A garden-tool brand wants a robotic lawn mower under its own name, made under contract and sold through DIY chains and dealers. Its buyers have a small family garden and no wish to spend weekends on it. They set the mower up once. From then on it mows by itself inside a boundary wire, leaves the clippings on the lawn and goes back to its dock to charge.

The mower lives outdoors from spring to autumn, in sun, rain and wet grass. It meets kerbs, trees and garden furniture, and will at times stand stalled against them. The owner carries it over steps with one hand and sets the cutting height without tools. Children may be near, so a stop control on top must halt wheels and blade without relying on software. Dealers change batteries and boards.

The dock and the wire are the brand's own and stay as they are. The dock supplies 29.4 V at 2 A through two sprung contacts, 98 mm above the ground and 194 mm apart. They meet faces turned 33° outward from straight ahead.

| Need | Target or limit |
|---|---|
| Lawn | 500 m² within 12 h, charging included |
| Run on one charge | 0.83 h at the brand's average mowing load of 78 W |
| Steepest bank | 45 % |
| Cutting width | at least 220 mm |
| Cutting height | at least 30 to 50 mm, set by hand |
| Length, width, height | at most 600, 470, 280 mm |
| Mass | at most 10.5 kg |
| Blade at rest after STOP | within 2 s |
| Weather | IPX4 |
| Safety | EN 50636-2-107 |
| Volume | 12,000 a year |
| Factory cost, without dock | at most 230 euros |

**Design reasoning**

## What the garden asks

At 25 m/min with a 250 mm cut, the mower covers 0.25 × 25 = 6.25 m² a minute. Wandering at random, it has to cover about three times the lawn's area to reach 95 % of it. That is 1,500 / 6.25 = 240 minutes of mowing, or 4 charges. With 90 minutes for each recharge, 3 Ah at 2 A, the total is 10 h. The slow end of each charge comes on top and must be measured; the limit leaves 2 h a recharge.

The loads that size the structure:

- **Bank of 45 %.** At the 10.5 kg limit, with 5 % rolling resistance assumed: 103 N × (0.410 + 0.046) = 47 N at the tyres.
- **Kerb.** Both wheels stall at 5 N m and push with at most 2 × 5 / 0.112 = 89 N.
- **Carrying.** 95 N on the handle.
- **Bump.** ½ × 9.5 kg × (0.417 m/s)² = 0.83 J on the nose.

## Three wheels, and where the blade fits

| Choice | Taken | Alternative | Why it loses |
|---|---|---|---|
| Ground contact | two driven wheels, one caster | two casters | four contacts on rough lawn can leave a driven wheel light; a second caster costs money |
| Driven end | rear | front | driving forward on 45 %, the worst grip needed is 0.75 at the rear and 0.81 at the front |
| Blade drive | motor on the spindle | belt | it saves height that we don't need, and adds pulleys and bearings |
| Cutting height | blade and motor slide by hand | motor-driven | a third actuator works against the cost limit |
| Bump sensing | wheel motor current | floating shell | it needs springs, sensors and a second skin |

The grip figures rest on an estimated centre of mass, 75 mm ahead of the axle and 117 mm high.

The gearmotors lie back to back on the axle, in a trough of 27 mm radius. The blade sweeps under them, which settles the wheel size. With the blade's top at 62 mm, a 160 mm wheel would put the trough's underside at 80 − 27 = 53 mm, inside the blade's path. A 224 mm wheel puts it at 85 mm.

The blade's motor sits in a cup of 35 mm radius, so its axis must lie at least 27 + 35 = 62 mm ahead of the axle. We take 67. The tyres' inner faces are 155 mm from the centre line, 30 mm outside the blade's tips.

## Climbing without lifting the nose

At the 10.5 kg limit each wheel needs 47 × 0.112 / 2 = 2.6 N m. At our 9.5 kg it needs 2.4. A brushed 24 V planetary gearmotor of 2.6 N m and 36 rpm has under a tenth to spare, on an assumed rolling resistance, so pull and heating must be measured on grass. It costs less than a brushless one with its driver.

The battery lies far forward, 233.5 mm ahead of the axle. On the steepest climb the weight then falls 75 − 0.45 × 117 = 22 mm ahead of the axle, so the nose stays down at a steady speed. It lifts above 85 × 75 / 117 = 54 N of thrust, or 3 N m a wheel, so the controller must keep the motors below that on a climb. Eighteen lugs give each tyre its bite.

A 6800 bearing in the motor's flange sits 27.5 mm inboard of the wheel's middle and supports the shaft there; the gearbox's own bearings take the tilt. If the mower lands on one wheel with three times its weight, the 10 mm shaft sees 280 × 27.5 / 98 = 79 MPa.

The shaft's flat would crush a plastic hub: 5 N m on half a flat, 3 × 15 mm, gives about 56 MPa on average and twice that at the edge. A sintered stainless hub takes it, and passes it to the rim through a 19 mm hexagon.

The caster's 44 mm wide roller trails 30 mm behind its stem. The stem drops 7 mm when the nose is lifted, and a magnet on top then leaves a Hall sensor.

## A blade that slides with its motor

A rigid four-point blade of 2 mm hardened stainless turns at 2,800 rpm. At 417 mm/s the mower moves 417 / (46.7 × 4) = 2.2 mm between cuts, which chops the grass finely. The motor's rated 0.2 N m at that speed is 59 W.

The cup slides 35 mm in a collar under the floor, for cuts from 25 to 60 mm. A key stops it turning. An eccentric lever presses a bronze shoe with a rubber pad against it, with an estimated 100 N, still to be tested. The lever goes 10° past dead centre, so it stays shut.

At the highest setting the motor's top is at 60 + 113.5 = 173.5 mm. The lid's dome over it ends at 197 mm and the whole mower at 252 mm, under the 280 mm limit.

## Hood, handle and STOP

The hood hinges at the nose and is held by two latches at the rear, each locked by a screw. The bumper is a glued band.

STOP opens a contact that drops three relays. Two short the wheel motors, and the third cuts the drive supply and shorts the blade's motor through 0.47 ohm. When the nose is lifted, the lift sensor drops the same relays at once, as cutting the blade's power alone wouldn't brake it. They latch only when the lift lasts half a second, or a bounce of the caster would strand the mower.

The handle's foot lies under the tub. Its pull levers on the front pair of screws: 95 × 57 / 23 = 235 N, or 118 N each, on screws that reach 12 mm into the tub.

## Keeping rain out

Everything electrical in the chassis sits in one tub. Its lid squeezes a 3 mm sponge cord to 2 mm, held by 13 screws. Lip seals close the wheel shafts and an O-ring closes the sliding cup. A membrane vent evens out the pressure.

## Materials and processes at 12,000 a year

This volume pays for moulds and stamping dies. Mouldings get mostly 2 to 4 mm of wall and 1° of draft, and coves where main walls meet.

| Pieces | Material | Process and what it asks |
|---|---|---|
| Shell, bumper, bonnet panel, stop button, wheel discs, caps | ASA, for sunlight | injection moulded; slides for the shell's latch recesses |
| Tub, lid, latches, hinge brackets, cup, collar, caster carrier, scrapers | PA6-GF30, for stiffness and screw threads | injection moulded; cup turned, carrier reamed |
| Handle, guard, corner pieces, rims | PP-GF30, cheaper | injection moulded; rims over their hubs |
| Tyres | EPDM | rubber moulded |
| Motor flanges | aluminium A380 | die cast; seats bored in one chucking |
| Wheel hubs; clamp shoe | sintered stainless; bronze | pressed along one axis |
| Blade | stainless 420 | stamped, hardened, ground |
| Height lever, charging contacts | stainless 304 | stamped |
| Caster arm | S235, zinc plated | stamped and bent |
| Caster stem, axle | stainless 303 | turned |
| Blade hub | aluminium 6061-T6 | turned |
| Caster roller | acetal | moulded; bearing seats bored |
| Clamp pad | NBR | die cut |
| Main and lift boards | FR4 | printed circuits, reflow soldered |

Motors, bearings, battery, keypad, switch, sockets, seals and screws are bought.

## Power and cables

The dock's 29.4 V is seven lithium cells at 4.2 V. Seven 3 Ah cells hold 25.9 × 3 = 77.7 Wh. With 2.5 Ah cells, 64.8 Wh would just last the 0.83 h, with no reserve for ageing or for the drop across the charging diode. One main board carries all the drives, and a small second one the lift sensor.

Two cables cross from hood to lid near the hinge, each with a sealed plug. The leads under the lid have slack, so it can be stood beside the tub.

## Building and servicing it

1. Fit the service socket, coils, gearmotors and collar to the tub.
2. Add the cutting unit, lever and caster.
3. Add boards, battery, cord and lid.
4. Fit corner pieces, handle, guard and hinge brackets.
5. Fit the finished hood, then the latches, then the wheels.
6. Fit the blade last, with four screws from below.

The caster must trail before the hood is opened, or the hood's nose strikes it. The open hood would fall on the dealer's hands, so the dealers' service kit must hold a steel prop, not in the model yet, 40 mm wide, 300 mm long and forked at both ends. It stands on the handle's bar and takes the hood's rear edge.

For a battery or a board, the dealer props the hood open and unplugs it, takes it off at two bracket screws and opens the lid.

## Check against the brief

| Target | Verdict |
|---|---|
| 500 m² in 12 h | to be tested; 10 h worked out, and 240 / 56 × 1.5 h + 4 h = 10.4 h with the wheel brakes named below |
| 0.83 h at 78 W | met by a new pack: 77.7 / 78 = 1.0 h, which leaves a sixth for ageing and for the drop across the charging diode; 77.7 / (78 + 5) = 0.94 h with the wheel brakes named below held open; missed by a pack aged to 80 %, 0.8 × 0.94 = 0.75 h, so larger cells must be chosen |
| 45 % bank | missed as drawn; torque isn't shown, 2.4 N m of a rated 2.6, and descending needs a grip of 0.75 and backing up the bank 0.81, doubtful on wet grass; the tyres need sharper lugs, whose shape must be proved on a wet bank |
| Cutting width | met, 250 mm for at least 220 |
| Cutting height by hand | range met, 25 to 60 mm for 30 to 50; the clamp's hold is to be tested |
| Size | met, 537 × 420 mm and no more than 252 mm high, for 600 × 470 and 280 |
| Mass | met as drawn, 9.5 of 10.5 kg; the parts to be added below must still be weighed |
| Blade stop in 2 s | to be tested; estimate 1.7 s |
| STOP without software | missed on a bank; relays cut the drives and short the motors, but on a bank the wheels still creep; on level ground to be tested |
| IPX4 | to be tested |
| EN 50636-2-107 | missed: a light bump and a lift at the handle aren't surely sensed; to be tested once the strip and the switch named below are in |
| Dock | met: contacts 98 mm high, 194 mm apart, turned 33° outward; seven cells suit its supply |
| Carrying with one hand | not shown; the handle and its screws must be tested with jolts, which the 95 N leaves out |
| Standing stalled | not shown; the motors' heating at 1.8 A must be measured, to set when the controller cuts them off |
| 12,000 a year | not shown; the processes suit it, but cavities, cycle times and assembly hours must be worked out |
| 230 euros | not costed, which must be done before release; brushed motors, hand-set height and bump sensing by motor current serve it, the 3 Ah cells and the changes named here don't |

Weak spots that must go:

- There is no holding brake. With its motors shorted, the mower creeps on a bank. Both gearmotors need spring-applied brakes that close when STOP cuts the drive supply; holding both open may cost 5 W at most, and their fit in the 38 mm between the motors must still be checked.
- A light bump may not raise the motor current enough to be noticed. It may be a child, so the bumper needs a switch strip, below the charging contacts, that halts the mower at a light push before it backs off. All twelve poles of the hood's plug are taken, so a 17-pole one must replace it. The strip's force and its seat on the band must still be worked out.
- A lift at the rear handle is left to the gyroscope. A new switch under the handle's grip, pressed by the lifting fingers, must drop the STOP relays too. Its seal and its cable's way into the tub must still be worked out.
- The height lever and the cup's grip lie inside the blade's circle, where the edges can cut the owner's hand. A cover that slips over the blade must be added.

None of this is in the model that follows, nor are the sharper lugs and larger cells, and I am holding back its release for them.

design.py (build123d, millimetres) builds the pieces and their assembly, and ends with product, the parts list, where each made piece names the folder of its shop programs. Its other words: bodies: what moves as one, the first standing still; joins: how the copies of a body hold; joints: a tree, each at 0 in the pose drawn; after: joints that move first; holds_by: the pair that keeps a setting, or hand, or load; lifted: off the floor for this move; flexible: thin and springy; stops: copies that meet at the end of a range; followers: pushed along until they touch; rolls: how it runs on the floor; cables: drawn only; order: each copy with the way it comes from, and how far; show: about six seconds of the product at work; comes_out: pulls right out; along: threaded on before the wire is fixed; limbs: a latch, tab or flap that bends as part of its piece; yearly: how many are made in a year; spec: the ratings, loads, sizes and flows of such a product; drives: what moves each axis. Part 1 of 3:

FILE: design.py
"""Robotic lawn mower: two driven wheels, a caster and a star blade under a hinged hood.

Origin on the ground under the middle of the axle; +x to the right, +y forward, z up.
"""
import functools
import math

from build123d import *


WALL = 3
COVE = WALL / 2  # radius in the inside corners between the walls of mouldings
DRAFT = 1
AXLE_Z = 112
LEAD_IN = 0.3

# Hood. Its rear is drawn by three circles (y, z, radius) that lie across the mower.
DECK_CIRCLE, ARCH_CIRCLE, RIM_CIRCLE = (5, 106, 128), (12, 113, 140), (3, 111, 129)
DECK_Z = 235
# angle of the row; x of the deck's edge, the arch's ridge and its rim; y and z of the side wall's foot
ARCH_ROWS = [(-84, 115, 150, 183, -60, 124), (-66, 113, 150, 183.5, -46, 106), (-48, 111, 150, 184.5, -28, 86),
             (-30, 108, 150, 185.5, -8, 66), (-12, 105, 150, 187, 14, 48), (5, 103, 149, 188, 36, 34),
             (20, 101, 146, 189, 56, 25), (34, 100, 141, 190, 74, 20)]
VALLEY_ROW = [(0, 88, 235), (99, 92, 234), (138, 106, 216), (190, 90, 207), (201, 88, 110), (204, 88, 20)]
# y, crown z; x and z of the deck's edge, the flank's crease and the shoulder; x at the waist and the foot; rake
NOSE_ROWS = [(128, 235, 97, 233, 135, 214, 184, 199, 200, 203, 0), (162, 232, 94, 229, 131, 209, 175, 194, 192, 196, 0),
             (200, 226, 89, 222, 125, 202, 163, 189, 178, 182, 0), (238, 217, 84, 212, 119, 192, 151, 182, 162, 166, 0),
             (272, 206, 80, 201, 113, 181, 139, 172, 147, 151, 1), (300, 195, 76, 190, 106, 172, 126, 163, 133, 137, 2),
             (322, 183, 71, 178, 95, 164, 109, 156, 115, 119, 3), (338, 170, 63, 166, 80, 156, 90, 149, 95, 98, 3),
             (349, 156, 50, 153, 62, 146, 69, 140, 73, 76, 3), (354, 142, 30, 140, 38, 135, 43, 130, 46, 48, 3)]
WAIST_Z, FOOT_Z, RAKE_Z = 110, 20, 150
BLENDS = [9, 7, 4]  # how far the roundings of deck edge, crease and shoulder reach
HEM_Z, ARCH_R = 133, 119
SKIRT = [(101, 35), (236, 35), (316, 63), (420, 63)]  # lower edge from the arch to the nose (y, z)
CONSOLE_AXIS, CONSOLE_R, CONSOLE_W, CONSOLE_Y = (10.5, 104.5), 136.5, 102, 26
BONNET_LINE = [(96, 241), (135, 241), (182, 236), (232, 225), (281, 208), (320, 188), (344, 167), (355, 143), (359, 112), (361, 80), (363, 45)]
BONNET_W, BONNET_END_Y, BONNET_END_R, PANEL_T = (114, 94), 117, 170, 2
SCOOP, SCOOP_W = [(110, 238), (205, 228), (310, 203)], 84  # the floor of the dip in the bonnet (y, z)
SCOOP_LEAN = 35  # under the panel's face the dip's upright sides lean out, so that the walls keep their thickness
FLANK = 1.3  # run to rise of the flanks of console and bonnet
# bumper, by row of the hood: how far its lip stands out, the lip's height, and the band's thickness, which at the nose takes in the bonnet's ridge
BUMPER_ROWS = [(6.5, 10, 3), (6.5, 10, 3), (7, 11, 3), (7.5, 12, 3), (8, 15, 3), (9, 18, 3), (10, 20, 3), (12, 21, 3), (15, 22, 3), (17, 22, 3.5), (16, 22, 5.3)]
BUMPER_TOP = [(80, 108), (170, 102), (238, 92, 20), (308, 126, 20), (420, 126)]
CONTACT_ROW, CONTACT_Z, CONTACT_L, CONTACT_H, CONTACT_T = 7, 98, 46, 11, 1
CONTACT_FLAT, CONTACT_BEND, CONTACT_BEND_R, CONTACT_CORNER, STUD_L = 14, 7, 2, 2, 25
STOP_AT, STOP_D, STOP_FLOOR_Z, STOP_TOP_Z, STOP_TILT, STOP_TRAVEL = (0, -11), 40, 225, 245, 8, 2.5
SWITCH_HOLE, SWITCH_TRAVEL, STUD_HOLE, DRAIN_AT = 16.5, 3, 4.5, (0, -25)
PLUNGER_D, PLUNGER_GUIDE, PLUNGER_TOP, SWITCH_L = 9, 20, 16.5, 27
RAIN, RAIN_HOLE = [(31, 11), (31, 15.5)], 3.2  # x and angle from the top of the two rain electrodes
KEYPAD_W, KEYPAD_T, KEYPAD_SPAN, KEYPAD_SINK = 92, 0.6, (-3, 76), 0.8
KEYPAD_R = CONSOLE_R - KEYPAD_SINK
KEYS = [(0, 38.5, 24), (-25, 53.5, 17), (0, 53.5, 17), (25, 53.5, 17)]  # x, angle from the top, size
LAMPS = [(-24, 64), (24, 64), (-30, 15)]
TAIL_AT = (-30, 10)  # slot for the keypad's tail
JUNCTION_AT, JUNCTION_SIZE = (-36, -16, 224), (20, 30, 11)  # under the console, where the hood's cable splits
HOOD_CABLE_D, CHARGE_CABLE_D = 6, 5
FORKS, CHARGE_FORK = [(0, 70, 224), (0, 190, 214), (0, 305, 183)], (-30, 305, 183)  # they grip these cables under the hood

# Hinges and latches
HINGE, HINGE_R, HINGE_X, LEAF_PITCH, HOOD_OPEN = (322, 112), 11, 62, 7, 35
BRACKET_AT, BRACKET_Z, BRACKET_T, BRACKET_FRONT = (57, 342), 126, 4.5, 346.5
GUSSETS, GUSSET_Z = (45.2, 49.6, 66.8), 108
LATCH_X, LATCH_W, LATCH_Y, LATCH_TOP_Z, LATCH_PIVOT, LATCH_OPEN = 86, 27, -127, 145.5, (-111, 106), 93
CHEEK_T, CHEEK_GAP, KEEPER_W = 3.4, 0.4, 33
CHEEK_X = LATCH_W / 2 + CHEEK_GAP + CHEEK_T - 0.05
PORTAL_W, PORTAL_Z, PORTAL_BACK_Y, REST_Z, LOCK_Z = 50, 167, -114.5, 139, 131
CATCH_R, CATCH_ANGLE, CATCH_RAMP = 36.8, 101, 0.7  # where the latch hooks its ledge, from the pivot, and the ledge's lead-in
DETENT_W, DETENT_T, DETENT_Y, DETENT_Z = 14, 2, -104, 125.7  # the latch's spring tongue: its tip and upper face

# Tub: half of its outline at the flange, and its underside
TUB_X, TUB_REAR_Y, TUB_WALL = 127, -101.5, 3.3
TUB = [(TUB_X, TUB_REAR_Y, 12), (TUB_X, 111, 12), (164, 123, 14), (160, 153, 60), (147, 183, 120), (124, 220, 150), (98, 253, 90),
       (78, 271, 20), (36, 271, 10), (27, 331, 26)]
FLANGE_Z, FLANGE_W, RIM_Z, LID_Z, LID_T, DOME_TOP_Z = 136, 8.5, 145, 147, 3.5, 197
SEAL_D, SEAL_INSET, SEAL_Z, RIM_W, TONGUE_T = 3, 0.5, 140, 2.6, 2  # the cord, its groove's place and floor, and the lid's tongue
FLOOR_Z, WELL_Z, NOSE_FLOOR_Z, TROUGH_R, FLOOR_R = 98, 53, 119, 27, 5
WELL_FRONT, SWEEP_R = [(-65, WELL_Z - 1), (-61, 64), (-46, 78), (-44, 104)], 137.5  # the well is relieved round the blade
RAMP_Y = (229, 272)
DOME_AT, DOME_D, DOME_Z = (73, 243), 42, 52
PAD_AT, PAD_D = (140, 140), 31
GUARD_SCREWS, CORNER_SCREWS = [(75, -72), (75, -95)], [(110, -72), (110, -95)]
SOCKET_AT = (46, 118)
LID_SCREWS = [(35, -110), (135, -75), (135, 50), (170, 145), (130, 222), (45, 279)]  # near these, on the flange
LID_SCREW_OUT = 4.6
BOARD_AT, BOARD_SIZE, BOARD_HOLES = (0, 168, 110), (170, 84), [(x, y) for x in (-80, 0, 80) for y in (-37, 37)]
# Keyed sockets on the main board: x, y and the height of the plug
SOCKETS = {"battery": (-30, -33, 10), "left wheel": (-60, -33, 7), "right wheel": (62, -33, 7), "cutter": (18, -33, 10), "service": (38, -33, 6),
           "left coil": (-66, 33, 6), "charge": (-48, 33, 10), "lift": (-30, 33, 6), "stop": (-13, 33, 7), "keypad": (19, 33, 6), "rain": (40, 33, 6),
           "right coil": (66, 33, 6)}
LIFT_SOCKET = (0, -9)
LIFT_BOARD_Z, LIFT_BOARD_SIZE, LIFT_HOLES = 130, (40, 28), [(-15.5, -5), (15.5, -5)]
BATTERY_AT, BATTERY_SIZE = (0, 233.5, 112), (136, 38, 38)  # it lies forward, to keep the nose down on a bank of 45 %
BATTERY_PAD, CRADLE_X, CRADLE_H = (100, 18, 6), (16, 45), 22  # the lid squeezes the pad by a third
VENT_AT = (-18, 183)  # over the buzzer
PLUG_AT, PLUG_OUTLET = {"signal": (40, 176), "charge": (-48, 176)}, (26, 25)  # the hood's angled plugs on the lid; reach and height of their outlets

# Rear fittings
GUARD_Z, GUARD_X, TAIL_Y, FOOT_T = 41, 140, -161, 3
GUARD_SLOTS, SLOT_PITCH, SLOT_W, SLOT_Y = [12, 16, 18, 16, 12], 24, 9.5, -104
HANDLE_X, HANDLE_Y, HANDLE_Z, HANDLE_BAR = 86, -157, 93, 15
CORNER_X, CORNER_Y, CORNER_Z, CORNER_FOOT_T = (119, 150, 180), (-140, -121, -60), 76, 5.5
SCRAPER_X, SCRAPER_Z, SCRAPER_T, SCRAPER_AT = 159, 60.5, 4.4, (140, -128)

# Drive wheels; their own z points outward from the middle of the tyre
TRACK, WHEEL_R, TYRE_W, TYRE_R, RIM_R, LUGS = 350, 112, 40, 98, 95, 18
DISC_R, DISC_Z, DISH_Z, DISH_R, DISC_T, DISC_HOLES, DISC_HOLE_R, CAP_R = 96, 21.5, 9.5, 81, 2.6, 32, 88, 25
RIM_Z0, BEAD, TYRE_BORE_R = -19, 4, 92.9  # the tyre is stretched onto the rim
WHEEL_SCREWS = [(88.5, 4, 45 + 180 / DISC_HOLES), (52, 3, 60)]  # radius, count, first angle
CAP_BORE_R, CAP_CATCH_Z, CAP_BARB, CAP_FINGER_T, CAP_FINGER_X = 22, 11, 0.6, 1.3, (1.5, 9.5)  # the cap's four snap fingers
CAP_GATE_X = 23.9  # a flat on the cap's edge keeps the gate's vestige off the disc
HUB_AF, HUB_L, HUB_BORE_L, HUB_NOSE, HUB_HOLE, SHAFT_D, SHAFT_FLAT = 19, 18, 15, (10, 3.4), 5.5, 10, 4
MOTOR_X, TUBE_D, MOTOR_D, MOTOR_PCD, TUBE_PCD, MOTOR_FLANGE_D, MOTOR_FLANGE_T = 143, 50, 42, 35, 55, 58, 4
BEARING_D, PILOT_D, FLANGE_BORE_Z, NOSE_Z = 18.99, 25, (2.2, 11), 12.4  # 19 K7 for the 6800 bearing and the shaft seal

# Cutter; its own z starts under the blade
BLADE_AT, CUT_HEIGHT, CUT_RANGE = (0, 67), 50, (25, 60)
BLADE_D, BLADE_T, BLADE_TIP, BLADE_ROOT_R, BLADE_PCD, BLADE_TURN, BLADE_BEVEL = 250, 2, 11, 43, 28, 25, 25
BLADE_HOLES = [(12.2, 0, 1, 0), (4.5, BLADE_PCD, 4, 45), (3, 22, 4, 0)]  # diameter, circle, count, first angle
BLADE_EDGE, BLADE_LAND = 66, 0.3
CUP_D, CUP_Z, CUP_L, CUP_FLOOR, CUP_PCD = 70, 14, 93, 3.5, 34
CUP_FLANGE, CUP_RIM, CUP_GRIP = (8, 3), 8, (18, 26, 1.2)  # width and thickness of the flange, the rim over it, and start, end and depth of the finger groove
SLEEVE_Z = CUT_RANGE[0] + CUP_Z + CUP_L
COLLAR_D, COLLAR_Z, COLLAR_PCD = 96, 85, 101
LEVER_ANGLE, LEVER_REACH, LEVER_R, LEVER_THROW, LEVER_Z, LEVER_T, LEVER_OPEN = -21, 64, 15, 2, 88, 2.5, 90
LEVER_BORE, LEVER_PAST, STOP_PEG_D = 8, 10, 5.5  # shut, the eccentric stands that many degrees past its dead centre
SHOE_W, SHOE_T, SHOE_Z, SHOE_R, PAD_W, PAD_T, PAD_SQUEEZE = 18, 5.2, 87.2, 39, 14, 5, 1.2
FINGER = [(8.5, 11), (41, -2), (40.5, -7), (11.5, -2.7)]

# Caster; its own origin lies on the ground under the swivel
CASTER_Y, TRAIL, ROLLER_D, ROLLER_W, DROP = 303, 30, 64, 44, 7
ARM_X, ARM_Z, ARM_T, ARM_W, ARM_HOLE = 36, 72, 4, 32, 6.4
TURRET_D, TURRET_Z, TURRET_PCD, STEM_D, BUSH_Z, STEM_TOP_Z = 54, 88, 44, 10, (83, 112), 123
BUSH_L, BUSH_SEAT, BUSH_PRESS, BUSH_PLAY, STEM_PLAY = 10, 12, 0.04, 0.1, 0.1  # seat 12 H7, reamed through in line; 0.16 of play is left after pressing


def tan(angle):
    return math.tan(math.radians(angle))


def polar(radius, angle, centre=(0, 0)):
    return centre[0] + radius * math.cos(math.radians(angle)), centre[1] + radius * math.sin(math.radians(angle))


def turn(point, angle):
    return polar(point[1], angle + 90, polar(point[0], angle))


def both_sides(half):
    """Corners of a symmetric outline from those of its right half."""
    return [*half, *((-c[0], *c[1:]) for c in reversed(half) if c[0])]


def rectangle(u0, u1, v0, v1, radius=0):
    return [(u0, v0, radius), (u1, v0, radius), (u1, v1, radius), (u0, v1, radius)]


def outline_edges(corners, inset=0.0, z=0.0):
    """Lines and arcs through corners (u, v) or (u, v, radius), moved inward by inset."""
    points = [Vector(c[0], c[1], z) for c in corners]
    sense = math.copysign(1, sum(a.cross(b).Z for a, b in zip(points, points[1:] + points[:1])))
    arcs = []
    for k, point in enumerate(points):
        a, b = (point - points[k - 1]).normalized(), (points[(k + 1) % len(points)] - point).normalized()
        point += Vector(-a.Y - b.Y, a.X + b.X) * (sense * inset / (1 + a.dot(b)))
        if len(corners[k]) < 3 or not corners[k][2]:
            arcs.append((point, None, point))
            continue
        radius = max(corners[k][2] - inset * sense * math.copysign(1, a.cross(b).Z), 0.4)
        half = math.radians(a.get_angle(b)) / 2
        reach, rise = radius * math.tan(half), radius / math.cos(half) - radius
        arcs.append((point - a * reach, point + (b - a).normalized() * rise, point + b * reach))
    edges = []
    for (start, middle, end), following in zip(arcs, arcs[1:] + arcs[:1]):
        if middle is not None:
            edges.append(Edge.make_three_point_arc(start, middle, end))
        edges.append(Edge.make_line(end, following[0]))
    return edges


def outline(corners, inset=0.0, z=0.0):
    return Wire(outline_edges(corners, inset, z))


def drafted(corners, start, end, draft=DRAFT, plane=Plane.XY, inset=0.0):
    """An extrusion along the plane's normal that has its size at start and narrows toward end."""
    if not draft:
        return Solid.extrude(plane * Face(outline(corners, inset, start)), plane.z_dir * (end - start))
    near, far = (outline_edges(corners, inset + abs(z - start) * tan(draft), z) for z in (start, end))
    faces = [Face(Wire(near)), Face(Wire(far))]
    for a, b in zip(near, far):
        if a.geom_type == GeomType.LINE:
            faces.append(Face(Wire.make_polygon([a @ 0, a @ 1, b @ 1, b @ 0])))
        elif (a.arc_center - b.arc_center).length - abs(end - start) < 1e-9:
            axis = Axis(a.arc_center, (a @ 0 - a.arc_center).cross(a % 0))
            faces.append(Face.revolve(Edge.make_line(a @ 0, b @ 0), math.degrees(a.length / a.radius), axis))
        else:
            faces.append(Face.make_surface_from_curves(a, b))
    return plane * Solid(Shell(faces)).fix()


def peg(d, start, end, at=(0, 0), draft=DRAFT, plane=Plane.XY):
    """A round boss or hole that has its diameter at start and narrows toward end."""
    base = Plane(plane.from_local_coords((*at, start)), x_dir=plane.x_dir, z_dir=plane.z_dir * math.copysign(1, end - start))
    length = abs(end - start)
    return Solid.make_cone(d / 2, d / 2 - length * tan(draft), length, base) if draft else Solid.make_cylinder(d / 2, length, base)


def pilot(screw, start, end, at, plane=Plane.XY):
    """The cored hole for a thread-forming screw."""
    return peg(round(0.79 * screw, 1), start, end, at, 0.5, plane)


def profile(corners, plane=Plane.XZ):
    """A sketch of corners (radius, height) to revolve, or (u, v) to extrude."""
    return plane * Face(outline(corners))


def turned(corners, at=(0, 0)):
    return Pos(*at) * Solid.revolve(profile(corners), 360, Axis.Z)


def pair(shape):
    return [shape, shape.mirror(Plane.YZ)]


def ring_of(shape, count, first=0):
    return [shape.rotate(Axis.Z, first + k * 360 / count) for k in range(count)]


def across(corners, x0=-260, x1=260):
    """A side view (y, z) drawn out across the mower."""
    return drafted(corners, x0, x1, 0, Plane.YZ)


def creases(solid, sense):
    """The edges at which faces meet at 50 degrees or more: in inside corners for sense -1, in outside corners for 1."""
    first, found = {}, []
    for face in solid.faces():
        for edge in face.edges():
            other = first.setdefault(edge, face)
            if other is not face:
                a, b = face.normal_at(edge @ 0.5), other.normal_at(edge @ 0.5)
                if a.get_angle(b) > 50 and sense * a.cross(b).dot(edge % 0.5) > 0:
                    found.append(edge)
    return found


def inside_corners(solid, where):
    return [edge for edge in creases(solid, -1) if where(edge @ 0.5)]


def softened(room, where, radius=COVE):
    """A hollow with its edges rounded, which leaves coves in the piece that it is taken from."""
    return room.fillet(radius, [edge for edge in creases(room, 1) if where(edge @ 0.5)])


REAR = Plane.XZ  # x and z as seen from behind; its normal points rearward


# ---------------------------------------------------------------- hood
@functools.cache
def hood_rows():
    """For each section, from the rear hem to the nose: crown, deck edge, crease, shoulder, waist and foot."""
    rows = []
    for angle, deck_x, ridge_x, rim_x, foot_y, foot_z in ARCH_ROWS:
        deck, ridge, rim = (polar(c[2], 90 - angle, c) for c in (DECK_CIRCLE, ARCH_CIRCLE, RIM_CIRCLE))
        if angle > 0:
            deck = (deck[0], DECK_Z - 1)
        if not rows:
            deck, ridge, rim = ((c[0] - math.sqrt(c[2] ** 2 - (foot_z - c[1]) ** 2), foot_z) for c in (DECK_CIRCLE, ARCH_CIRCLE, RIM_CIRCLE))
        crown = polar(1, 90 - min(angle, 0), deck) if rows else (deck[0] - 1, foot_z)
        foot_x = VALLEY_ROW[-1][0] - (foot_z - FOOT_Z) / 9
        waist = (rim_x + (foot_x - rim_x) * 0.78, (rim[0] + foot_y) / 2, (rim[1] + foot_z) / 2)
        rows.append([(0, *crown), (deck_x, *deck), (ridge_x, *ridge), (rim_x, *rim), waist, (foot_x, foot_y, foot_z)])
    rows.append(VALLEY_ROW)
    for y, crown_z, *sizes, waist_x, foot_x, rake in NOSE_ROWS:
        spots = [(0, crown_z), *zip(sizes[::2], sizes[1::2]), (waist_x, WAIST_Z), (foot_x, FOOT_Z)]
        rows.append([(x, y + (RAKE_Z - z) * tan(rake), z) for x, z in spots])
    return [[Vector(p) for p in row] for row in rows]


def sunk_rows(depth):
    """The hood's rows, moved square to its faces: inward by depth."""
    rows, out = hood_rows(), []
    for k, row in enumerate(rows):
        before, after, moved = rows[max(k - 1, 0)], rows[min(k + 1, len(rows) - 1)], []
        for i, point in enumerate(row):
            ahead = (after[i] - point).normalized() if after is not row else Vector()
            along = ahead + ((point - before[i]).normalized() if before is not row else Vector())
            spans = [Vector(1, 0, 0)] * 2 if i == 0 else [point - row[i - 1], row[i + 1] - point if i < 5 else point - row[i - 1]]
            a, b = (span.cross(along).normalized() for span in spans)
            point -= (a + b) * (depth / (1 + a.dot(b)))
            if k == 0:
                point = Vector(point.X, point.Y, row[i].Z)
            if after is row:
                point = Vector(point.X, row[i].Y - depth + (row[i].Z - point.Z) * tan(NOSE_ROWS[-1][-1]), point.Z)
            moved.append(point)
        out.append(moved)
    return out


def hood_section(row):
    """The crowned deck, three rounded creases, and the side wall that curves from shoulder to foot."""
    crown, *corners, waist, foot = row
    points, bends = [crown, *corners, waist], []
    for before, corner, after, reach in zip(points, corners, points[2:], BLENDS):
        reach = min(reach, 0.4 * (corner - before).length, 0.4 * (after - corner).length)
        if before is crown:
            before = crown + Vector(corner.X / 2, 0, 0)
        bends.append([corner + (before - corner).normalized() * reach, corner, corner + (after - corner).normalized() * reach])
    curves = [[crown, crown + Vector(corners[0].X / 2, 0, 0), bends[0][0]], bends[0], [bends[0][2], bends[1][0]], bends[1],
              [bends[1][2], bends[2][0]], bends[2], [bends[2][2], waist, foot]]
    left = [[Vector(-p.X, p.Y, p.Z) for p in reversed(curve)] for curve in reversed(curves)]
    curves += [[foot, left[0][0]], *left]
    return Wire([Edge.make_bezier(*curve) if len(curve) > 2 else Edge.make_line(*curve) for curve in curves])


@functools.cache
def hood_body(depth=0.0):
    """The hood as a solid, depth under its outer face: arches, the valley ahead of them, and the nose."""
    rows, valley = sunk_rows(depth), len(ARCH_ROWS)
    behind, ahead = ([v + (p - v) * 0.3 for v, p in zip(rows[valley], rows[valley + way])] for way in (-1, 1))
    middle = [(a + b) / 4 + v / 2 for a, v, b in zip(behind, rows[valley], ahead)]
    runs = [[*rows[:valley], behind], [behind, middle, ahead], [ahead, *rows[valley + 1:]]]
    faces = [face for run in runs for face in Shell.make_loft([hood_section(row) for row in run]).faces()]
    return Solid(Shell([*faces, Face(hood_section(rows[0])), Face(hood_section(rows[-1]))])).fix()


@functools.cache
def console_body(depth=0.0):
    """The raised seat of the keypad: a barrel with sloping flanks and a sloping front."""
    y, z = CONSOLE_AXIS
    top, half, drop = CONSOLE_R - depth, CONSOLE_W / 2 - depth / 3, 22
    section = profile(both_sides([(half + FLANK * drop, top - drop), (half, top, 7)]), Plane((0, y, z), x_dir=(1, 0, 0), z_dir=(0, -1, 0)))
    axis = Axis((0, y, z), (1, 0, 0))
    barrel = Solid.revolve(section.rotate(axis, -42), 124, axis)
    front = CONSOLE_Y - depth / 3
    barrel -= across([(front - 10 * FLANK, z + top + 10), (front + 70 * FLANK, z + top - 70), (140, z + top + 10)])
    slope = barrel.faces().filter_by(GeomType.PLANE).sort_by(Axis.Z)[-1]
    return barrel.fillet(3.5 - depth / 2, slope.edges().sort_by(SortBy.LENGTH)[:-1])


def bonnet_loft(depth, wider=0, drop=17):
    line, sections = Edge.make_spline([(0, y, z) for y, z in BONNET_LINE]), []
    for k in range(19):
        half = (BONNET_W[0] + (BONNET_W[1] - BONNET_W[0]) * min(k / 13, 1)) / 2 - depth / 3 + wider
        plane = Plane(line.position_at(k / 18), x_dir=(1, 0, 0), z_dir=-line.tangent_at(k / 18))
        sections.append(plane * outline(both_sides([(half + FLANK * (drop - depth), -drop), (half, -depth, 5)])))
    return Solid.make_loft(sections)


def scoop(depth):
    """The dip at the rear of the bonnet, depth under the panel's face; it fades out toward the nose."""
    line = [Vector(-80, y, z - depth) for y, z in SCOOP]
    above = Wire([Edge.make_three_point_arc(*line), *Wire.make_polygon([line[2], (-80, line[2].Y, 270), (-80, line[0].Y, 270), line[0]], close=False).edges()])
    slope = Plane((0, BONNET_END_Y + 17, BONNET_LINE[1][1] - depth), x_dir=(1, 0, 0), z_dir=(0, tan(11), 1))
    plan = both_sides([(0, -8, 150), (SCOOP_W / 2 + 4, -2, 14), (SCOOP_W / 2 - 2, 160)])
    dip = drafted(plan, 2, -9, 40, slope, inset=-depth / 3 - 1.5).fuse(drafted(plan, 2, 12, -SCOOP_LEAN if depth else 0, slope, -depth / 3 - 1.5)) & Solid.extrude(Face(above), (160, 0, 0))
    floor = dip.faces().filter_by(GeomType.CYLINDER).sort_by(SortBy.AREA)[-1]
    return dip.fillet(COVE + depth / 3, floor.edges().sort_by(Axis.Y)[:-1]) if depth < WALL else dip


@functools.cache
def bonnet_body(depth=0.0):
    """The raised bonnet, which ends at the rear in a rounded slope."""
    top, r = BONNET_LINE[1][1] - depth, BONNET_END_R - depth / 3
    end = turned([(0, 20), (r + FLANK * 20, 20), (r + FLANK * 20, top - 20), (r - FLANK * 8, top + 8), (0, top + 8)])
    return bonnet_loft(depth) & (Pos(0, BONNET_END_Y + BONNET_END_R) * end)


@functools.cache
def skin(depth=0.0):
    return hood_body(depth).fuse(console_body(depth), bonnet_body(depth)) - scoop(PANEL_T + 0.1 + depth)


def under_hem():
    """All that lies below the hood's lower edge: rear hem, wheel arches and skirt."""
    edge = across([(-220, HEM_Z), (0, HEM_Z), (ARCH_R - 4, AXLE_Z - 20), SKIRT[0], *((y, z, 40) for y, z in SKIRT[1:-1]), SKIRT[-1], (SKIRT[-1][0], -20), (-220, -20)])
    return edge.fuse(*pair(peg(2 * ARCH_R, TRACK / 2 - 8, 260, (0, AXLE_Z), 0, Plane.YZ)))


def side_at(row, z):
    """Where a row's side wall passes height z."""
    shoulder, waist, foot = row[3:]
    spots = [shoulder * (1 - t) ** 2 + waist * (2 * t * (1 - t)) + foot * t * t for t in (k / 400 for k in range(401))]
    return min(spots, key=lambda p: abs(p.Z - z))


def skirt_z(y):
    (y0, z0), (y1, z1) = SKIRT[1:3]
    return z0 + (z1 - z0) * min(max((y - y0) / (y1 - y0), 0), 1)


def outward(k):
    """The level direction out of the side wall at row k."""
    rows = hood_rows()
    here, before, after = rows[k][4], rows[k - 1][4], rows[k + 1][4] if k + 1 < len(rows) else Vector(0, rows[k][4].Y + 1, WAIST_Z)
    along = (here - before).normalized() + (after - here).normalized() if k > len(ARCH_ROWS) else Vector(0, 1, 0)
    return Vector(along.Y, -along.X).normalized()


def bumper_band(groove=False):
    """The band round the nose, lofted through upright sections, or the groove under its lip."""
    halves, top = [], BUMPER_TOP[-1][1] + 2
    for k, (lip, high, thick) in enumerate(BUMPER_ROWS, len(ARCH_ROWS)):
        row, out = hood_rows()[k], outward(k)
        low = skirt_z(row[5].Y) - 1
        base = side_at(row, low)
        levels = [low + high + 1, (top + low + high) / 2, top]
        a, b, c = ((side_at(row, z) - base).dot(out) + thick for z in levels)
        corners = ([(-6, low - 12), (lip - 2.5, low - 12), (lip - 2.9 - high / 40, low + high - 4.5, COVE), (-6, low + high - 2)] if groove else
                   [(-2, low - 8), (lip + 0.2, low - 8), (lip - high / 40, low + high - 2, 1.5), (a, levels[0], 1), (b + 0.1, levels[1]), (c, top), (c - thick - 2, top)])
        halves.append(Plane((base.X, base.Y, 0), x_dir=out, z_dir=out.cross(Vector(0, 0, 1))) * outline(corners))
    nose = Plane((0, base.Y + 2, 0), x_dir=(0, 1, 0), z_dir=(1, 0, 0)) * outline(corners)
    return Solid.make_loft([*halves, nose, *(w.mirror(Plane.YZ) for w in reversed(halves))])


def under_bumper():
    return across([(0, SKIRT[0][1] - 1), *((y, z - 1, 40) for y, z in SKIRT[1:-1]), (SKIRT[-1][0], SKIRT[-1][1] - 1), (SKIRT[-1][0], -20), (0, -20)])


def contact_plane(side=1):
    """The seat of a charging contact: x along the bumper, y up, z outward."""
    k = len(ARCH_ROWS) + 1 + CONTACT_ROW
    out = outward(k)
    spot = side_at(hood_rows()[k], CONTACT_Z) + out * 4.2
    return Plane((side * spot.X, spot.Y, spot.Z), x_dir=(-out.Y, side * out.X, 0), z_dir=(side * out.X, out.Y, tan(4)))


def portal():
    """Outline (x, z) of the cowl over a latch."""
    half = PORTAL_W / 2
    return [(LATCH_X + s * (half + 1.2), HEM_Z - 8) for s in (-1, 1)] + [(LATCH_X + s * half, PORTAL_Z, 13) for s in (1, -1)]


def portal_recess():
    return drafted(portal(), -PORTAL_BACK_Y, -LATCH_Y + 30, -DRAFT, REAR, 3.7)


def latch_notch():
    return drafted(rectangle(LATCH_X - 20, LATCH_X + 20, PORTAL_BACK_Y - 1, -105), HEM_Z - 8, REST_Z, 0)


@functools.cache
def shell_room():
    """The hollow of the shell, less the walls and bosses that hang in it."""
    back = PORTAL_BACK_Y + 2.6
    filler = drafted(rectangle(LATCH_X - PORTAL_W / 2 - 0.5, LATCH_X + PORTAL_W / 2 + 0.5, LATCH_Y - 9, back + 0.6), PORTAL_Z, HEM_Z - 12)
    pocket = drafted(portal(), 98, -back + 1, 0, REAR, 3) - across([(back - 0.8, HEM_Z - 12), (back, PORTAL_Z), (-130, PORTAL_Z), (-130, HEM_Z - 12)])
    x, y = BRACKET_AT
    posts = peg(9, BRACKET_Z, 180, BRACKET_AT, -0.5) + drafted(rectangle(x - 0.9, x + 0.9, y + 3, y + 20), BRACKET_Z, 180, -0.5)
    # ribs that bear on the hinge bracket's outer gussets, and take a bump on the nose
    ribs = [across(rectangle(BRACKET_FRONT + 0.05, y + 20, GUSSET_Z, 180), u - 5, u + 5) & drafted(rectangle(u - 1, u + 1, 300, 400), GUSSET_Z, 180, -0.5) for u in GUSSETS[::2]]
    for row in (hood_rows()[len(ARCH_ROWS) + k] for k in (2, 3, 4, 6)):
        low, high = side_at(row, WAIST_Z), row[3]
        blade = drafted(rectangle(high.X - 17, low.X + 4, high.Y - 0.5, high.Y + 0.5), low.Z, high.Z + 15, -0.5)
        ribs.append(blade & drafted([(low.X - 3.5, low.Z), (low.X + 5, low.Z), (low.X + 5, high.Z + 20), (high.X - 14, high.Z + 20)], -320, 0, 0, REAR))
    clip = drafted(rectangle(-12, 12, 343, 365, 2), 142, 180, -0.5) - drafted(rectangle(-9.8, 9.8, 345.2, 370), 141, 185, 0.5)  # pocket under the nose
    well = peg(STOP_D + 7, STOP_FLOOR_Z - WALL, 250, STOP_AT, -DRAFT)
    forks = [drafted(rectangle(u - d / 2 - 3, u + d / 2 + 3, v - 0.9, v + 0.9), z - 4, z + 16, -0.5) - drafted(rectangle(u - d / 2, u + d / 2, v - 2, v + 2), z - 5, z + d / 2, 0.5)
             for d, spots in ((HOOD_CABLE_D, FORKS), (CHARGE_CABLE_D, [CHARGE_FORK])) for u, v, z in spots]
    boss = peg(6.4, JUNCTION_AT[2], 250, JUNCTION_AT[:2], -0.5)
    return skin(WALL).cut(*pair(filler)).fuse(*pair(pocket)).cut(well, clip, boss, *forks, *pair(posts), *(side for rib in ribs for side in pair(rib)))


@functools.cache
def shell_outside():
    cowl = drafted(portal(), 100, -LATCH_Y + 2, 0, REAR) - across([(LATCH_Y - 0.5, HEM_Z - 9), (LATCH_Y + 0.6, PORTAL_Z + 1), (-140, PORTAL_Z + 1), (-140, HEM_Z - 9)])
    cowl = cowl.fillet(2, cowl.faces().sort_by(Axis.Y)[0].edges().filter_by(lambda e: e.center().Z > HEM_Z))
    return skin().fuse(*pair(cowl))


def keeper():
    """The two-celled block in each cowl, and under it the ledge that the latch hooks."""
    half, back = KEEPER_W / 2, -PORTAL_BACK_Y - 1
    block = drafted(rectangle(LATCH_X - half, LATCH_X + half, 148.5, PORTAL_Z - 2), back, -LATCH_Y - 1.5, DRAFT, REAR)
    cells = [drafted(rectangle(LATCH_X + a, LATCH_X + b, 152, PORTAL_Z - 4.2), -LATCH_Y, back + 1, DRAFT, REAR) for a, b in ((2.2 - half, -1), (1, half - 2.2))]
    top = [polar(CATCH_R - ramp, CATCH_ANGLE + step, LATCH_PIVOT) for step, ramp in ((5, CATCH_RAMP), (0, 0), (-7, 0))]
    ledge = across([(top[2][0], REST_Z), (PORTAL_BACK_Y, REST_Z), (top[0][0], REST_Z + 0.2), *top], LATCH_X - LATCH_W / 2 + 4, LATCH_X + LATCH_W / 2 - 4)
    return [block.cut(*cells), ledge]


def round_console(section, start, end):
    """A section (x, radius) swept round the console's axis between two angles from its top."""
    axis = Axis((0, *CONSOLE_AXIS), (1, 0, 0))
    return Solid.revolve(profile(section, Plane(axis.position, x_dir=(1, 0, 0), z_dir=(0, -1, 0))).rotate(axis, start), end - start, axis)


def console_holes():
    """The keypad's recess, the stop button's well with its drain, and the slot for the keypad's tail."""
    (x, y), (start, end) = TAIL_AT, KEYPAD_SPAN
    return [round_console(both_sides([(KEYPAD_W / 2 + 0.6, KEYPAD_R), (KEYPAD_W / 2 + 1.2, KEYPAD_R + 2)]), start - 0.4, end + 0.4),
            peg(STOP_D + 1.6, STOP_FLOOR_Z, 255, STOP_AT, -DRAFT), drafted(rectangle(x - 7, x + 7, y - 1.8, y + 1.8, 1), 234, 250, -DRAFT),
            peg(3, STOP_FLOOR_Z + 1, STOP_FLOOR_Z - WALL - 1, DRAIN_AT, 0)]


@functools.cache
def shell_moulding():
    with BuildPart() as shell:
        add(shell_outside())
        add(under_hem(), mode=Mode.SUBTRACT)
        add(shell_room(), mode=Mode.SUBTRACT)
        add(pair(portal_recess()) + pair(latch_notch()), mode=Mode.SUBTRACT)
        add([side for part in keeper() for side in pair(part)])
        add(console_holes() + pair(pilot(4.2, BRACKET_Z, 155.5, BRACKET_AT)) + [pilot(2.9, JUNCTION_AT[2], JUNCTION_AT[2] + 10, JUNCTION_AT[:2])], mode=Mode.SUBTRACT)
    return shell.part


def stud_holes():
    return [peg(STUD_HOLE, 3, -12, draft=0, plane=contact_plane(side)) for side in (1, -1)]


def rain_holes():
    return [peg(RAIN_HOLE, 3, -6, draft=0, plane=on_console(*at)) for at in RAIN]


def make_shell():
    with BuildPart() as shell:
        add(shell_moulding())
        add(stud_holes() + rain_holes() + [peg(SWITCH_HOLE, STOP_FLOOR_Z - 6, STOP_FLOOR_Z + 1, STOP_AT, 0)], mode=Mode.SUBTRACT)
    return shell.part


@functools.cache
def bumper_moulding():
    half, flat, drop = CONTACT_L / 2 + 2, CONTACT_FLAT / 2, tan(CONTACT_BEND)
    seat = contact_plane()
    pad, ledge = (drafted(both_sides([(half + 3 + proud, -9), (half + proud, (flat - half) * drop + proud), (flat, proud)]), top, low, 0, Plane(seat.origin, x_dir=-seat.x_dir, z_dir=seat.y_dir))
                  for proud, top, low in ((0, CONTACT_H / 2 + 2.5, -12), (0.7, -CONTACT_H / 2 - 0.15, -15)))  # the ledge keeps the contact from turning
    with BuildPart() as bumper:
        add(bumper_band())
        add(pair(pad + ledge))
        add(across([*BUMPER_TOP, (BUMPER_TOP[-1][0], 160), (BUMPER_TOP[0][0], 160)]), mode=Mode.SUBTRACT)
        add(across([(0, 20), (SKIRT[0][0] - 3, 20), (ARCH_R, AXLE_Z - 14, 100), (ARCH_R, 130), (0, 130)]), mode=Mode.SUBTRACT)
        add(bumper_band(groove=True), mode=Mode.SUBTRACT)
        add(under_bumper(), mode=Mode.SUBTRACT)
        add(hood_body(-0.1), mode=Mode.SUBTRACT)
        add(bonnet_loft(-0.1), mode=Mode.SUBTRACT)
    return bumper.part


def make_bumper():
    with BuildPart() as bumper:
        add(bumper_moulding())
        add(stud_holes(), mode=Mode.SUBTRACT)
    return bumper.part


def make_bonnet_panel():
    rear, nose = BONNET_W[0] / 2 - 3.5, BONNET_W[1] / 2 - 2.5
    plan = both_sides([(0, BONNET_END_Y - 2, 150), (rear, BONNET_END_Y + 12, 5), (nose, 350), (nose, 380)])
    with BuildPart() as panel:
        add(bonnet_loft(-PANEL_T - 0.1, 10))
        add(scoop(0), mode=Mode.SUBTRACT)
        add(drafted(plan, BUMPER_TOP[-1][1] + 0.5, 260, 0), mode=Mode.INTERSECT)
        add(bonnet_loft(-0.1, 20, 20) - scoop(PANEL_T), mode=Mode.SUBTRACT)
    return panel.part


def on_console(x, angle):
    """A plane that touches the keypad's seat at an angle rearward of its top."""
    y, z = polar(KEYPAD_R, 90 + angle, CONSOLE_AXIS)
    return Plane((x, y, z), x_dir=(1, 0, 0), z_dir=(0, *polar(1, 90 + angle)))


def make_keypad():
    """Bought: a membrane keypad with four embossed keys and three lamps."""
    def film(top):
        return round_console(rectangle(-KEYPAD_W / 2, KEYPAD_W / 2, KEYPAD_R + 0.05, KEYPAD_R + top), *KEYPAD_SPAN)

    keys = [drafted(rectangle(-size / 2, size / 2, -size / 2, size / 2, 3), -3, 3, 0, on_console(x, angle)) for x, angle, size in KEYS]
    keys += [peg(4, -3, 3, draft=0, plane=on_console(x, angle)) for x, angle in LAMPS]
    with BuildPart() as keypad:
        add(film(KEYPAD_T))
        add([film(KEYPAD_T + 0.5) & key for key in keys])
        add([peg(STOP_D + 2.4, STOP_FLOOR_Z, 255, STOP_AT, 0), *rain_holes()], mode=Mode.SUBTRACT)
    return keypad.part


def stop_cap(depth):
    top = Plane((0, 0, STOP_TOP_Z - STOP_FLOOR_Z - depth), x_dir=(1, 0, 0), z_dir=(0, -tan(STOP_TILT), 1))
    cap = peg(STOP_D - 2 * depth, STOP_TRAVEL - depth, 30) - peg(80, 0, 30, draft=0, plane=top)
    return cap.fillet(3.5 - depth, cap.faces().sort_by(Axis.Z)[-1].edges())


def make_stop_button():
    """Its skirt lands on the well's floor before the switch reaches its end."""
    with BuildPart() as button:
        add(stop_cap(0))
        add(stop_cap(2.2), mode=Mode.SUBTRACT)
        add(peg(PLUNGER_D + 3, PLUNGER_TOP - 7, PLUNGER_TOP + 2.4, draft=-DRAFT))
        add(peg(PLUNGER_D + 0.05, PLUNGER_TOP, PLUNGER_TOP - 7, draft=-0.6), mode=Mode.SUBTRACT)  # bonded on the switch's plunger
    return button.part


def make_contact():
    """A stainless strip with a flat middle and both ends bent back to follow the bumper."""
    flat, drop = CONTACT_FLAT / 2, tan(CONTACT_BEND)
    end = polar(CONTACT_L / 2 - flat, -CONTACT_BEND, (flat, 0))
    under = [(flat, 0, CONTACT_BEND_R), end]
    over = [polar(CONTACT_T, 90 - CONTACT_BEND, end), (flat + CONTACT_T * drop / 2, CONTACT_T, CONTACT_BEND_R + CONTACT_T)]
    with BuildPart() as contact:
        extrude(profile(both_sides(under + over)), CONTACT_H / 2, both=True)
        fillet([e for e in edges() if abs(e.center().X) > CONTACT_L / 3 and e.length < 1.1 * CONTACT_T], CONTACT_CORNER)
        Cylinder(2, 10, mode=Mode.SUBTRACT)
    return contact.part


def leaf(corners, x, thick, top):
    """An upright blade with the side view corners (y, z), thinning downward from top."""
    return across(corners, x - 5, x + 5) & drafted(rectangle(x - thick / 2, x + thick / 2, -200, 400), top, top - 60, 0.5)


def knuckle(start, end):
    """Corners that round a hinge knuckle from one angle to another."""
    step = (end - start) / 2
    return [(*polar(HINGE_R / math.cos(math.radians(step / 2)), start + step * k, HINGE), HINGE_R - 0.1) for k in (0.5, 1.5)]


def bracket_side():
    y, z = HINGE
    return [(y + 15, BRACKET_Z), (y + 6, BRACKET_Z), (y + 2, z + HINGE_R), *knuckle(90, 270), (y + 15, z - HINGE_R)]


def make_hinge_bracket():
    """Four leaves on a web, and the plate that is screwed to the shell."""
    y, z = HINGE
    first, last = HINGE_X - 1.5 * LEAF_PITCH, HINGE_X + 1.5 * LEAF_PITCH
    x = BRACKET_AT[0]
    with BuildPart() as bracket:
        add([leaf(bracket_side(), first + k * LEAF_PITCH, 3.4, BRACKET_Z) for k in range(4)])
        add(drafted(rectangle(x - 13, last + 2, y + 12, y + 15.4), BRACKET_Z, z - HINGE_R, 0.5))
        add(drafted(rectangle(x - 13, x + 11, y + 13, BRACKET_FRONT), BRACKET_Z, BRACKET_Z - BRACKET_T, 0.5))
        add([drafted(rectangle(u - 1.2, u + 1.2, y + 13, BRACKET_FRONT), BRACKET_Z, GUSSET_Z, 0.5) for u in GUSSETS])
        add([peg(4.6, 100, 130, BRACKET_AT, 0), peg(5.2, 30, 90, HINGE, 0, Plane.YZ)], mode=Mode.SUBTRACT)
    return bracket.part


def make_left_hinge_bracket():
    with BuildPart() as bracket:
        add(make_hinge_bracket())
        mirror(about=Plane.YZ, mode=Mode.REPLACE)
    return bracket.part


def latch_side():
    y, z = LATCH_PIVOT
    return [(LATCH_Y, LATCH_TOP_Z - 0.8, 1.5), (LATCH_Y, z - 6.5, 16), (y + 5.5, z - 7), (y + 5.5, z + 5, 3), (LATCH_Y + 9, z + 22), (LATCH_Y + 10.5, LATCH_TOP_Z)]


def latch_room():
    """The hollow behind the latch's face; its top is the hook."""
    (y0, z0), slope, z = polar(CATCH_R, CATCH_ANGLE, LATCH_PIVOT), tan(CATCH_ANGLE - 90), LATCH_PIVOT[1]
    side = [(LATCH_Y + 3, z0 + (LATCH_Y + 3 - y0) * slope), (LATCH_Y + 3, z - 3.7, 13), (-100, z - 4.3), (-100, z0 + (-100 - y0) * slope)]
    return across(side, -20, 20) & drafted(rectangle(3 - LATCH_W / 2, LATCH_W / 2 - 3, 90, 160), 100, -LATCH_Y, 0.5, REAR)


def make_latch():
    """Its tongue is bent 0.7 mm as it passes under the tub's boss, and holds the latch shut past that centre: about 6 N at the latch's tip."""
    face, low = -LATCH_Y, DETENT_Z - DETENT_T
    tongue = across([(LATCH_Y + 2, low - 0.3), (DETENT_Y, low, 0.9), (DETENT_Y, DETENT_Z, 0.9), (LATCH_Y + 2, DETENT_Z + 0.15)], -20, 20)
    with BuildPart() as latch:
        extrude(profile(latch_side(), Plane.YZ), 20, both=True)
        add(drafted(rectangle(-LATCH_W / 2, LATCH_W / 2, 90, 160), 104, face + 1, 0.5, REAR), mode=Mode.INTERSECT)
        add(latch_room(), mode=Mode.SUBTRACT)
        add(peg(20, face - 2.9, face - 6, (0, LOCK_Z), 56, REAR))
        add(tongue & drafted(rectangle(-DETENT_W / 2, DETENT_W / 2, 90, 160), face, 100, 0.5, REAR))
        add([peg(19, face, face - 3, (0, LOCK_Z), 58, REAR), peg(4.5, face, face - 8, (0, LOCK_Z), 0, REAR)], mode=Mode.SUBTRACT)
        add(peg(4.2, -20, 20, LATCH_PIVOT, 0, Plane.YZ), mode=Mode.SUBTRACT)
    return latch.part


# ---------------------------------------------------------------- chassis
def mirrored(spots):
    return [(side * x, y) for x, y in spots for side in (1, -1)]

def on_circle(d, count, first=0, centre=(0, 0)):
    return [polar(d / 2, first + k * 360 / count, centre) for k in range(count)]


LEVER_AT = polar(LEVER_REACH, LEVER_ANGLE, BLADE_AT)
COLLAR_SCREWS = on_circle(COLLAR_PCD, 4, 45)
TURRET_SCREWS = on_circle(TURRET_PCD, 3, 30)
TUBE_SCREWS = on_circle(TUBE_PCD, 4, 45)


@functools.cache
def lid_screws():
    line = outline(both_sides(TUB), -LID_SCREW_OUT)
    spots = [line.closest_points(Vertex(x, y, 0))[0] for x, y in LID_SCREWS]
    return mirrored([(p.X, p.Y) for p in spots]) + [(0, TUB[-1][1] + LID_SCREW_OUT)]


def rounded_below(solid, radius):
    return solid.fillet(radius, solid.faces().sort_by(Axis.Z)[0].edges())


def dome(depth, top):
    r, z = DOME_D / 2 - depth, DOME_Z + depth
    return Pos(*DOME_AT) * turned([(0, z), (r - 2.5, z, r - 5), (r, FLOOR_Z + 12), (r + 0.2, top), (0, top)]).rotate(Axis.Z, -90)


@functools.cache
def tub_body(depth=0.0):
    """The tub as a solid, depth inside its outer face: floor, rear well, motor trough and sensor domes."""
    top, lean = RIM_Z + (10 if depth else 0), depth - (RIM_Z + (10 if depth else 0) - FLANGE_Z) * tan(DRAFT)
    body = drafted(both_sides(TUB), top, FLOOR_Z + depth, inset=lean)
    well = drafted(both_sides([TUB[0], (TUB_X, -30)]), top, WELL_Z + depth, inset=lean)
    if depth < TUB_WALL:
        body, well = (rounded_below(part, FLOOR_R - depth) for part in (body, well))
    body -= drafted([(RAMP_Y[0] - 42, FLOOR_Z - 20.5), (RAMP_Y[1], NOSE_FLOOR_Z, 8), (400, NOSE_FLOOR_Z), (400, FLOOR_Z - 20.5)], -200, 200, 0, Plane.YZ, -depth)
    well -= drafted([(WELL_FRONT[0][0] - 1, 45), *((y, z, 5) for y, z in WELL_FRONT[1:-1]), WELL_FRONT[-1], (0, WELL_FRONT[-1][1]), (0, 45)], -200, 200, 0, Plane.YZ, -depth)
    sides = drafted(rectangle(102, TUB_X, -70, 31), top, 70, inset=lean)
    sides &= drafted([(-80, AXLE_Z - TROUGH_R - 0.5), (30, AXLE_Z - TROUGH_R - 0.5, 11), (30.5, 110), (-80, 110)], 0, 200, 0, Plane.YZ, depth)
    well -= peg(2 * (SWEEP_R + 4 + depth / math.cos(math.radians(35))), WELL_Z - 5, WELL_Z + 22 + depth, BLADE_AT, 35)
    trough = peg(2 * (TROUGH_R - depth), -110, 110, (0, AXLE_Z), 0, Plane.YZ)
    return body.fuse(well, trough, *pair(sides), *pair(dome(depth, 125)))


def arm_side():
    """Side view of a hinge arm; the heel under the knuckle stops the open hood."""
    y, z = HINGE
    heel = polar(math.hypot(12.2, 10), -HOOD_OPEN - math.degrees(math.atan2(10, 12.2)), HINGE)
    return [(269, NOSE_FLOOR_Z + 1), (y - 14, z - HINGE_R + 2), heel, *knuckle(-HOOD_OPEN, 70), (y - 16, FLANGE_Z + WALL), (269, FLANGE_Z + WALL)]


def motor_tube():
    """The tube that reaches from the tub toward the right wheel, and its four screw bosses."""
    spots = [(y, AXLE_Z + z) for y, z in TUBE_SCREWS]
    return [peg(TUBE_D + 0.6, TUB_X - 2, MOTOR_X, (0, AXLE_Z), plane=Plane.YZ), *(peg(7.8, TUB_X - 2, MOTOR_X, at, plane=Plane.YZ) for at in spots)]


def motor_bore():
    return peg(MOTOR_D + 2, MOTOR_X + 1, TUB_X - 6, (0, AXLE_Z), plane=Plane.YZ)


def latch_mount():
    """Two cheeks that lie flush with the latch, the boss for its locking screw, and over that the rib on which the hood rests."""
    y, z = LATCH_PIVOT
    wall, middle = -TUB_REAR_Y - 2, (LATCH_W + CHEEK_T) / 2 + CHEEK_GAP
    side = across([(-wall, z - 13), (TUB_REAR_Y - 4, z - 7.4, 5), (LATCH_Y, z - 6.7, 16), (LATCH_Y, REST_Z), (-wall, REST_Z)], 0, 120)
    cheeks = []
    for x in (LATCH_X - middle, LATCH_X + middle):
        cheeks.append(side & drafted(rectangle(x - CHEEK_T / 2, x + CHEEK_T / 2, 80, 150), wall, 130, 0.5, REAR))
        cheeks.append(drafted(rectangle(x - 1.4, x + 1.4, LATCH_Y + 0.05, PORTAL_BACK_Y - 2), REST_Z, LATCH_TOP_Z - 0.8))
    rest = drafted(rectangle(LATCH_X - 1.5, LATCH_X + 1.5, LOCK_Z, REST_Z + 0.12), wall, -PORTAL_BACK_Y, 0.5, REAR)
    return [*cheeks, rest, peg(10.6, wall, -LATCH_Y - 6, (LATCH_X, LOCK_Z), plane=REAR)]


def nut_trap(side):
    """Two ribs on a latch's left cheek that keep its pin's nut from turning."""
    (y, z), x = LATCH_PIVOT, side * LATCH_X - CHEEK_X
    return [drafted(rectangle(x - 3, x + 1, z + way * 4.4 - 0.9, z + way * 4.4 + 0.9), -TUB_REAR_Y - 2, 3 - y, 0.5, REAR) for way in (1, -1)]


def socket_hole():
    return peg(14.2, 95, 105, SOCKET_AT, 0, REAR)


def lever_stops():
    """Pegs that the root of the height lever's finger meets when it is shut and when it is open; its end stays free for the thumb."""
    spots = []
    for (a, b), angle, side, along in ((FINGER[:1:-1], 0, -1, 5.5), (FINGER[:2], LEVER_OPEN, 1, 14.5)):
        way = (Vector(b) - Vector(a)).normalized()
        spot = (Vector(a) + way * along + Vector(-way.Y, way.X) * (side * (STOP_PEG_D / 2 + 0.05))).rotate(Axis.Z, angle) + Vector(LEVER_AT)
        spots.append(peg(STOP_PEG_D, LEVER_Z, FLOOR_Z + 1, (spot.X, spot.Y), -0.5))
    return spots


def tub_holes_inside():
    """Blind holes that open upward."""
    return [*(pilot(3.5, LID_Z, FLANGE_Z + 0.9, at) for at in lid_screws()),
            *(pilot(2.9, BOARD_AT[2], FLOOR_Z + 2.5, (x, BOARD_AT[1] + y)) for x, y in BOARD_HOLES),
            *(pilot(2.9, LIFT_BOARD_Z, NOSE_FLOOR_Z + 2.5, (x, CASTER_Y + y)) for x, y in LIFT_HOLES),
            *(peg(3.6, NOSE_FLOOR_Z + TUB_WALL + 1, TURRET_Z + 19, (u, CASTER_Y + v)) for u, v in TURRET_SCREWS)]


def tub_holes_below():
    """Holes that open downward: blind for screws, the caster's pocket, and the guide of the cutter cup."""
    x, y = BLADE_AT
    return [*(pilot(4.2, WELL_Z, WELL_Z + 13, at) for at in mirrored(GUARD_SCREWS + CORNER_SCREWS)),
            *(pilot(4.2, FLOOR_Z, FLOOR_Z + 13, (x + u, y + v)) for u, v in COLLAR_SCREWS),
            *(pilot(3.5, TURRET_Z, TURRET_Z + 16, (u, CASTER_Y + v)) for u, v in TURRET_SCREWS),
            pilot(3.5, LEVER_Z - 1, FLOOR_Z + 6, LEVER_AT), peg(18, NOSE_FLOOR_Z, STEM_TOP_Z + 2, (0, CASTER_Y)),
            peg(CUP_D + 0.5, SLEEVE_Z, FLOOR_Z - 0.5, BLADE_AT, -0.6)]


def frame(width, start, end, draft):
    """A strip along the line of the lid's seal that has its width at start and narrows toward end."""
    return drafted(both_sides(TUB), start, end, draft, inset=SEAL_INSET - width / 2) - drafted(both_sides(TUB), start, end, -draft, inset=SEAL_INSET + width / 2)


def cradle():
    """Ribs with a saddle for the battery, and a post at its end."""
    (_, y, z), (half, deep, _), floor = BATTERY_AT, (size / 2 + 0.2 for size in BATTERY_SIZE), FLOOR_Z + 1
    saddle = across([(y - deep, z), (y + deep, z), (y + deep + 0.3, z + 30), (y - deep - 0.3, z + 30)])
    ribs = [drafted(rectangle(x - 1.3, x + 1.3, y - deep - 3.6, y + deep + 8), floor, z + CRADLE_H, 0.5) - saddle for x in CRADLE_X]
    return [rib & tub_body(1.5) for rib in ribs] + [drafted(rectangle(half, half + 3, y - deep - 3, y - 9.5), floor, z + CRADLE_H, 0.5)]


@functools.cache
def tub_moulding():
    x, y = BLADE_AT
    floor, well_floor, nose_floor = FLOOR_Z + 1, WELL_Z + 1, NOSE_FLOOR_Z + 1
    with BuildPart() as tub:
        add(tub_body())
        fillet(inside_corners(tub.part, lambda p: p.Z > WELL_FRONT[2][1] and abs(p.Y) > TROUGH_R - 2), COVE)
        fillet(inside_corners(tub.part, lambda p: abs(p.Z - FLOOR_Z) < 0.1 and abs(p.Y) < TROUGH_R), COVE)
        flange = drafted(both_sides(TUB), FLANGE_Z, FLANGE_Z + WALL, 0, inset=-FLANGE_W)
        rim = drafted(both_sides(TUB), FLANGE_Z + WALL, RIM_Z, inset=-RIM_W)  # carries the seal
        flange += rim
        add(flange.fillet(COVE, creases(flange, -1)).cut(*pair(drafted(rectangle(TUB_X - 1, 150, -33, 33), 130, 150, 0))))
        fillet(inside_corners(tub.part, lambda p: abs(p.Z - FLANGE_Z) < 0.1), COVE)
        add([side for part in motor_tube() + latch_mount() for side in pair(part)])
        fillet(inside_corners(tub.part, lambda p: abs(abs(p.X) - TUB_X) < 1 and abs(p.Y) < TROUGH_R), COVE)
        fillet(inside_corners(tub.part, lambda p: abs(p.Y - TUB_REAR_Y) < 1 and LATCH_PIVOT[1] < p.Z < DETENT_Z - 1), COVE)
        add(rim)
        add([peg(7.4, FLANGE_Z + 1, LID_Z, at) for at in lid_screws()] + nut_trap(1) + nut_trap(-1))
        arm = [leaf(arm_side(), HINGE_X + k * LEAF_PITCH, 3.6, FLANGE_Z + WALL) for k in (-1, 0, 1)]
        arm.append(drafted(rectangle(HINGE_X - LEAF_PITCH, HINGE_X + LEAF_PITCH, 275, HINGE[0] - 17), FLANGE_Z, FLANGE_Z + WALL, 0))
        arm += [drafted(rectangle(HINGE_X - LEAF_PITCH, HINGE_X + LEAF_PITCH, v, v + 2.4), FLANGE_Z + 1, z, 0.5) for v, z in ((276, 118), (289, 112), (302, 107))]
        add([side for part in arm for side in pair(part)])
        add(peg(TURRET_D, nose_floor, TURRET_Z, (0, CASTER_Y)) - softened(peg(TURRET_D - 6.5, TURRET_Z, NOSE_FLOOR_Z, (0, CASTER_Y)), lambda p: p.Z > FLOOR_Z))
        add([peg(7.6, nose_floor, TURRET_Z, (u, CASTER_Y + v), 0.5) for u, v in TURRET_SCREWS])
        add(peg(44, NOSE_FLOOR_Z, FLOOR_Z + 0.6, (0, 252), 2) & drafted([(RAMP_Y[0] + 2, FLOOR_Z), (RAMP_Y[1], NOSE_FLOOR_Z - 2.2), (RAMP_Y[1], 130), (RAMP_Y[0] + 2, 130)], -30, 30, 0, Plane.YZ))
        add([peg(PAD_D, floor, FLOOR_Z - 1, at, 20) for at in mirrored([PAD_AT])] + [peg(9, DOME_Z + 1, DOME_Z - 0.5, at, 20) for at in mirrored([DOME_AT])])
        add([peg(11.5, floor, LEVER_Z + LEVER_T, LEVER_AT), peg(7.8, floor, LEVER_Z - 0.2, LEVER_AT, 0), *lever_stops()])
        add(softened(tub_body(TUB_WALL), lambda p: p.Z < FLANGE_Z, FLOOR_R - TUB_WALL), mode=Mode.SUBTRACT)
        # inside: the cup's guide and key, screw bosses, the battery's cradle
        add(peg(CUP_D + 7.6, floor, SLEEVE_Z, BLADE_AT, 0.6))
        fillet(inside_corners(tub.part, lambda p: p.Z > floor and math.dist((p.X, p.Y), BLADE_AT) < CUP_D / 2 + 4), COVE)
        add(drafted(rectangle(-1.9, 1.9, y + CUP_D / 2 + 2, y + CUP_D / 2 + 16), floor, SLEEVE_Z + 40, 0.5))
        add([peg(8.6, floor, FLOOR_Z + 15.5, (x + u, y + v)) for u, v in COLLAR_SCREWS] + [peg(8, floor, FLOOR_Z + 8.5, LEVER_AT)])
        add([peg(8.4, well_floor, WELL_Z + 15.5, at) for at in mirrored(GUARD_SCREWS + CORNER_SCREWS)])
        add([peg(6.8, floor, BOARD_AT[2], (u, BOARD_AT[1] + v)) for u, v in BOARD_HOLES])
        add([peg(24, nose_floor, STEM_TOP_Z + 4.5, (0, CASTER_Y))] + [peg(6.8, nose_floor, LIFT_BOARD_Z, (u, CASTER_Y + v)) for u, v in LIFT_HOLES])
        add([side for rib in cradle() for side in pair(rib)])
        add(softened(frame(SEAL_D, SEAL_Z, LID_Z + 1, -DRAFT), lambda p: p.Z < RIM_Z, SEAL_D / 4), mode=Mode.SUBTRACT)
        add(tub_holes_inside() + tub_holes_below() + pair(motor_bore()) + [socket_hole()], mode=Mode.SUBTRACT)
        holes = [pilot(3.5, MOTOR_X, TUB_X + 1, (u, AXLE_Z + v), Plane.YZ) for u, v in TUBE_SCREWS]
        holes.append(peg(5, -LATCH_Y - 6, -TUB_REAR_Y, (LATCH_X, LOCK_Z), 0, REAR))
        add([side for hole in holes for side in pair(hole)], mode=Mode.SUBTRACT)
    return tub.part
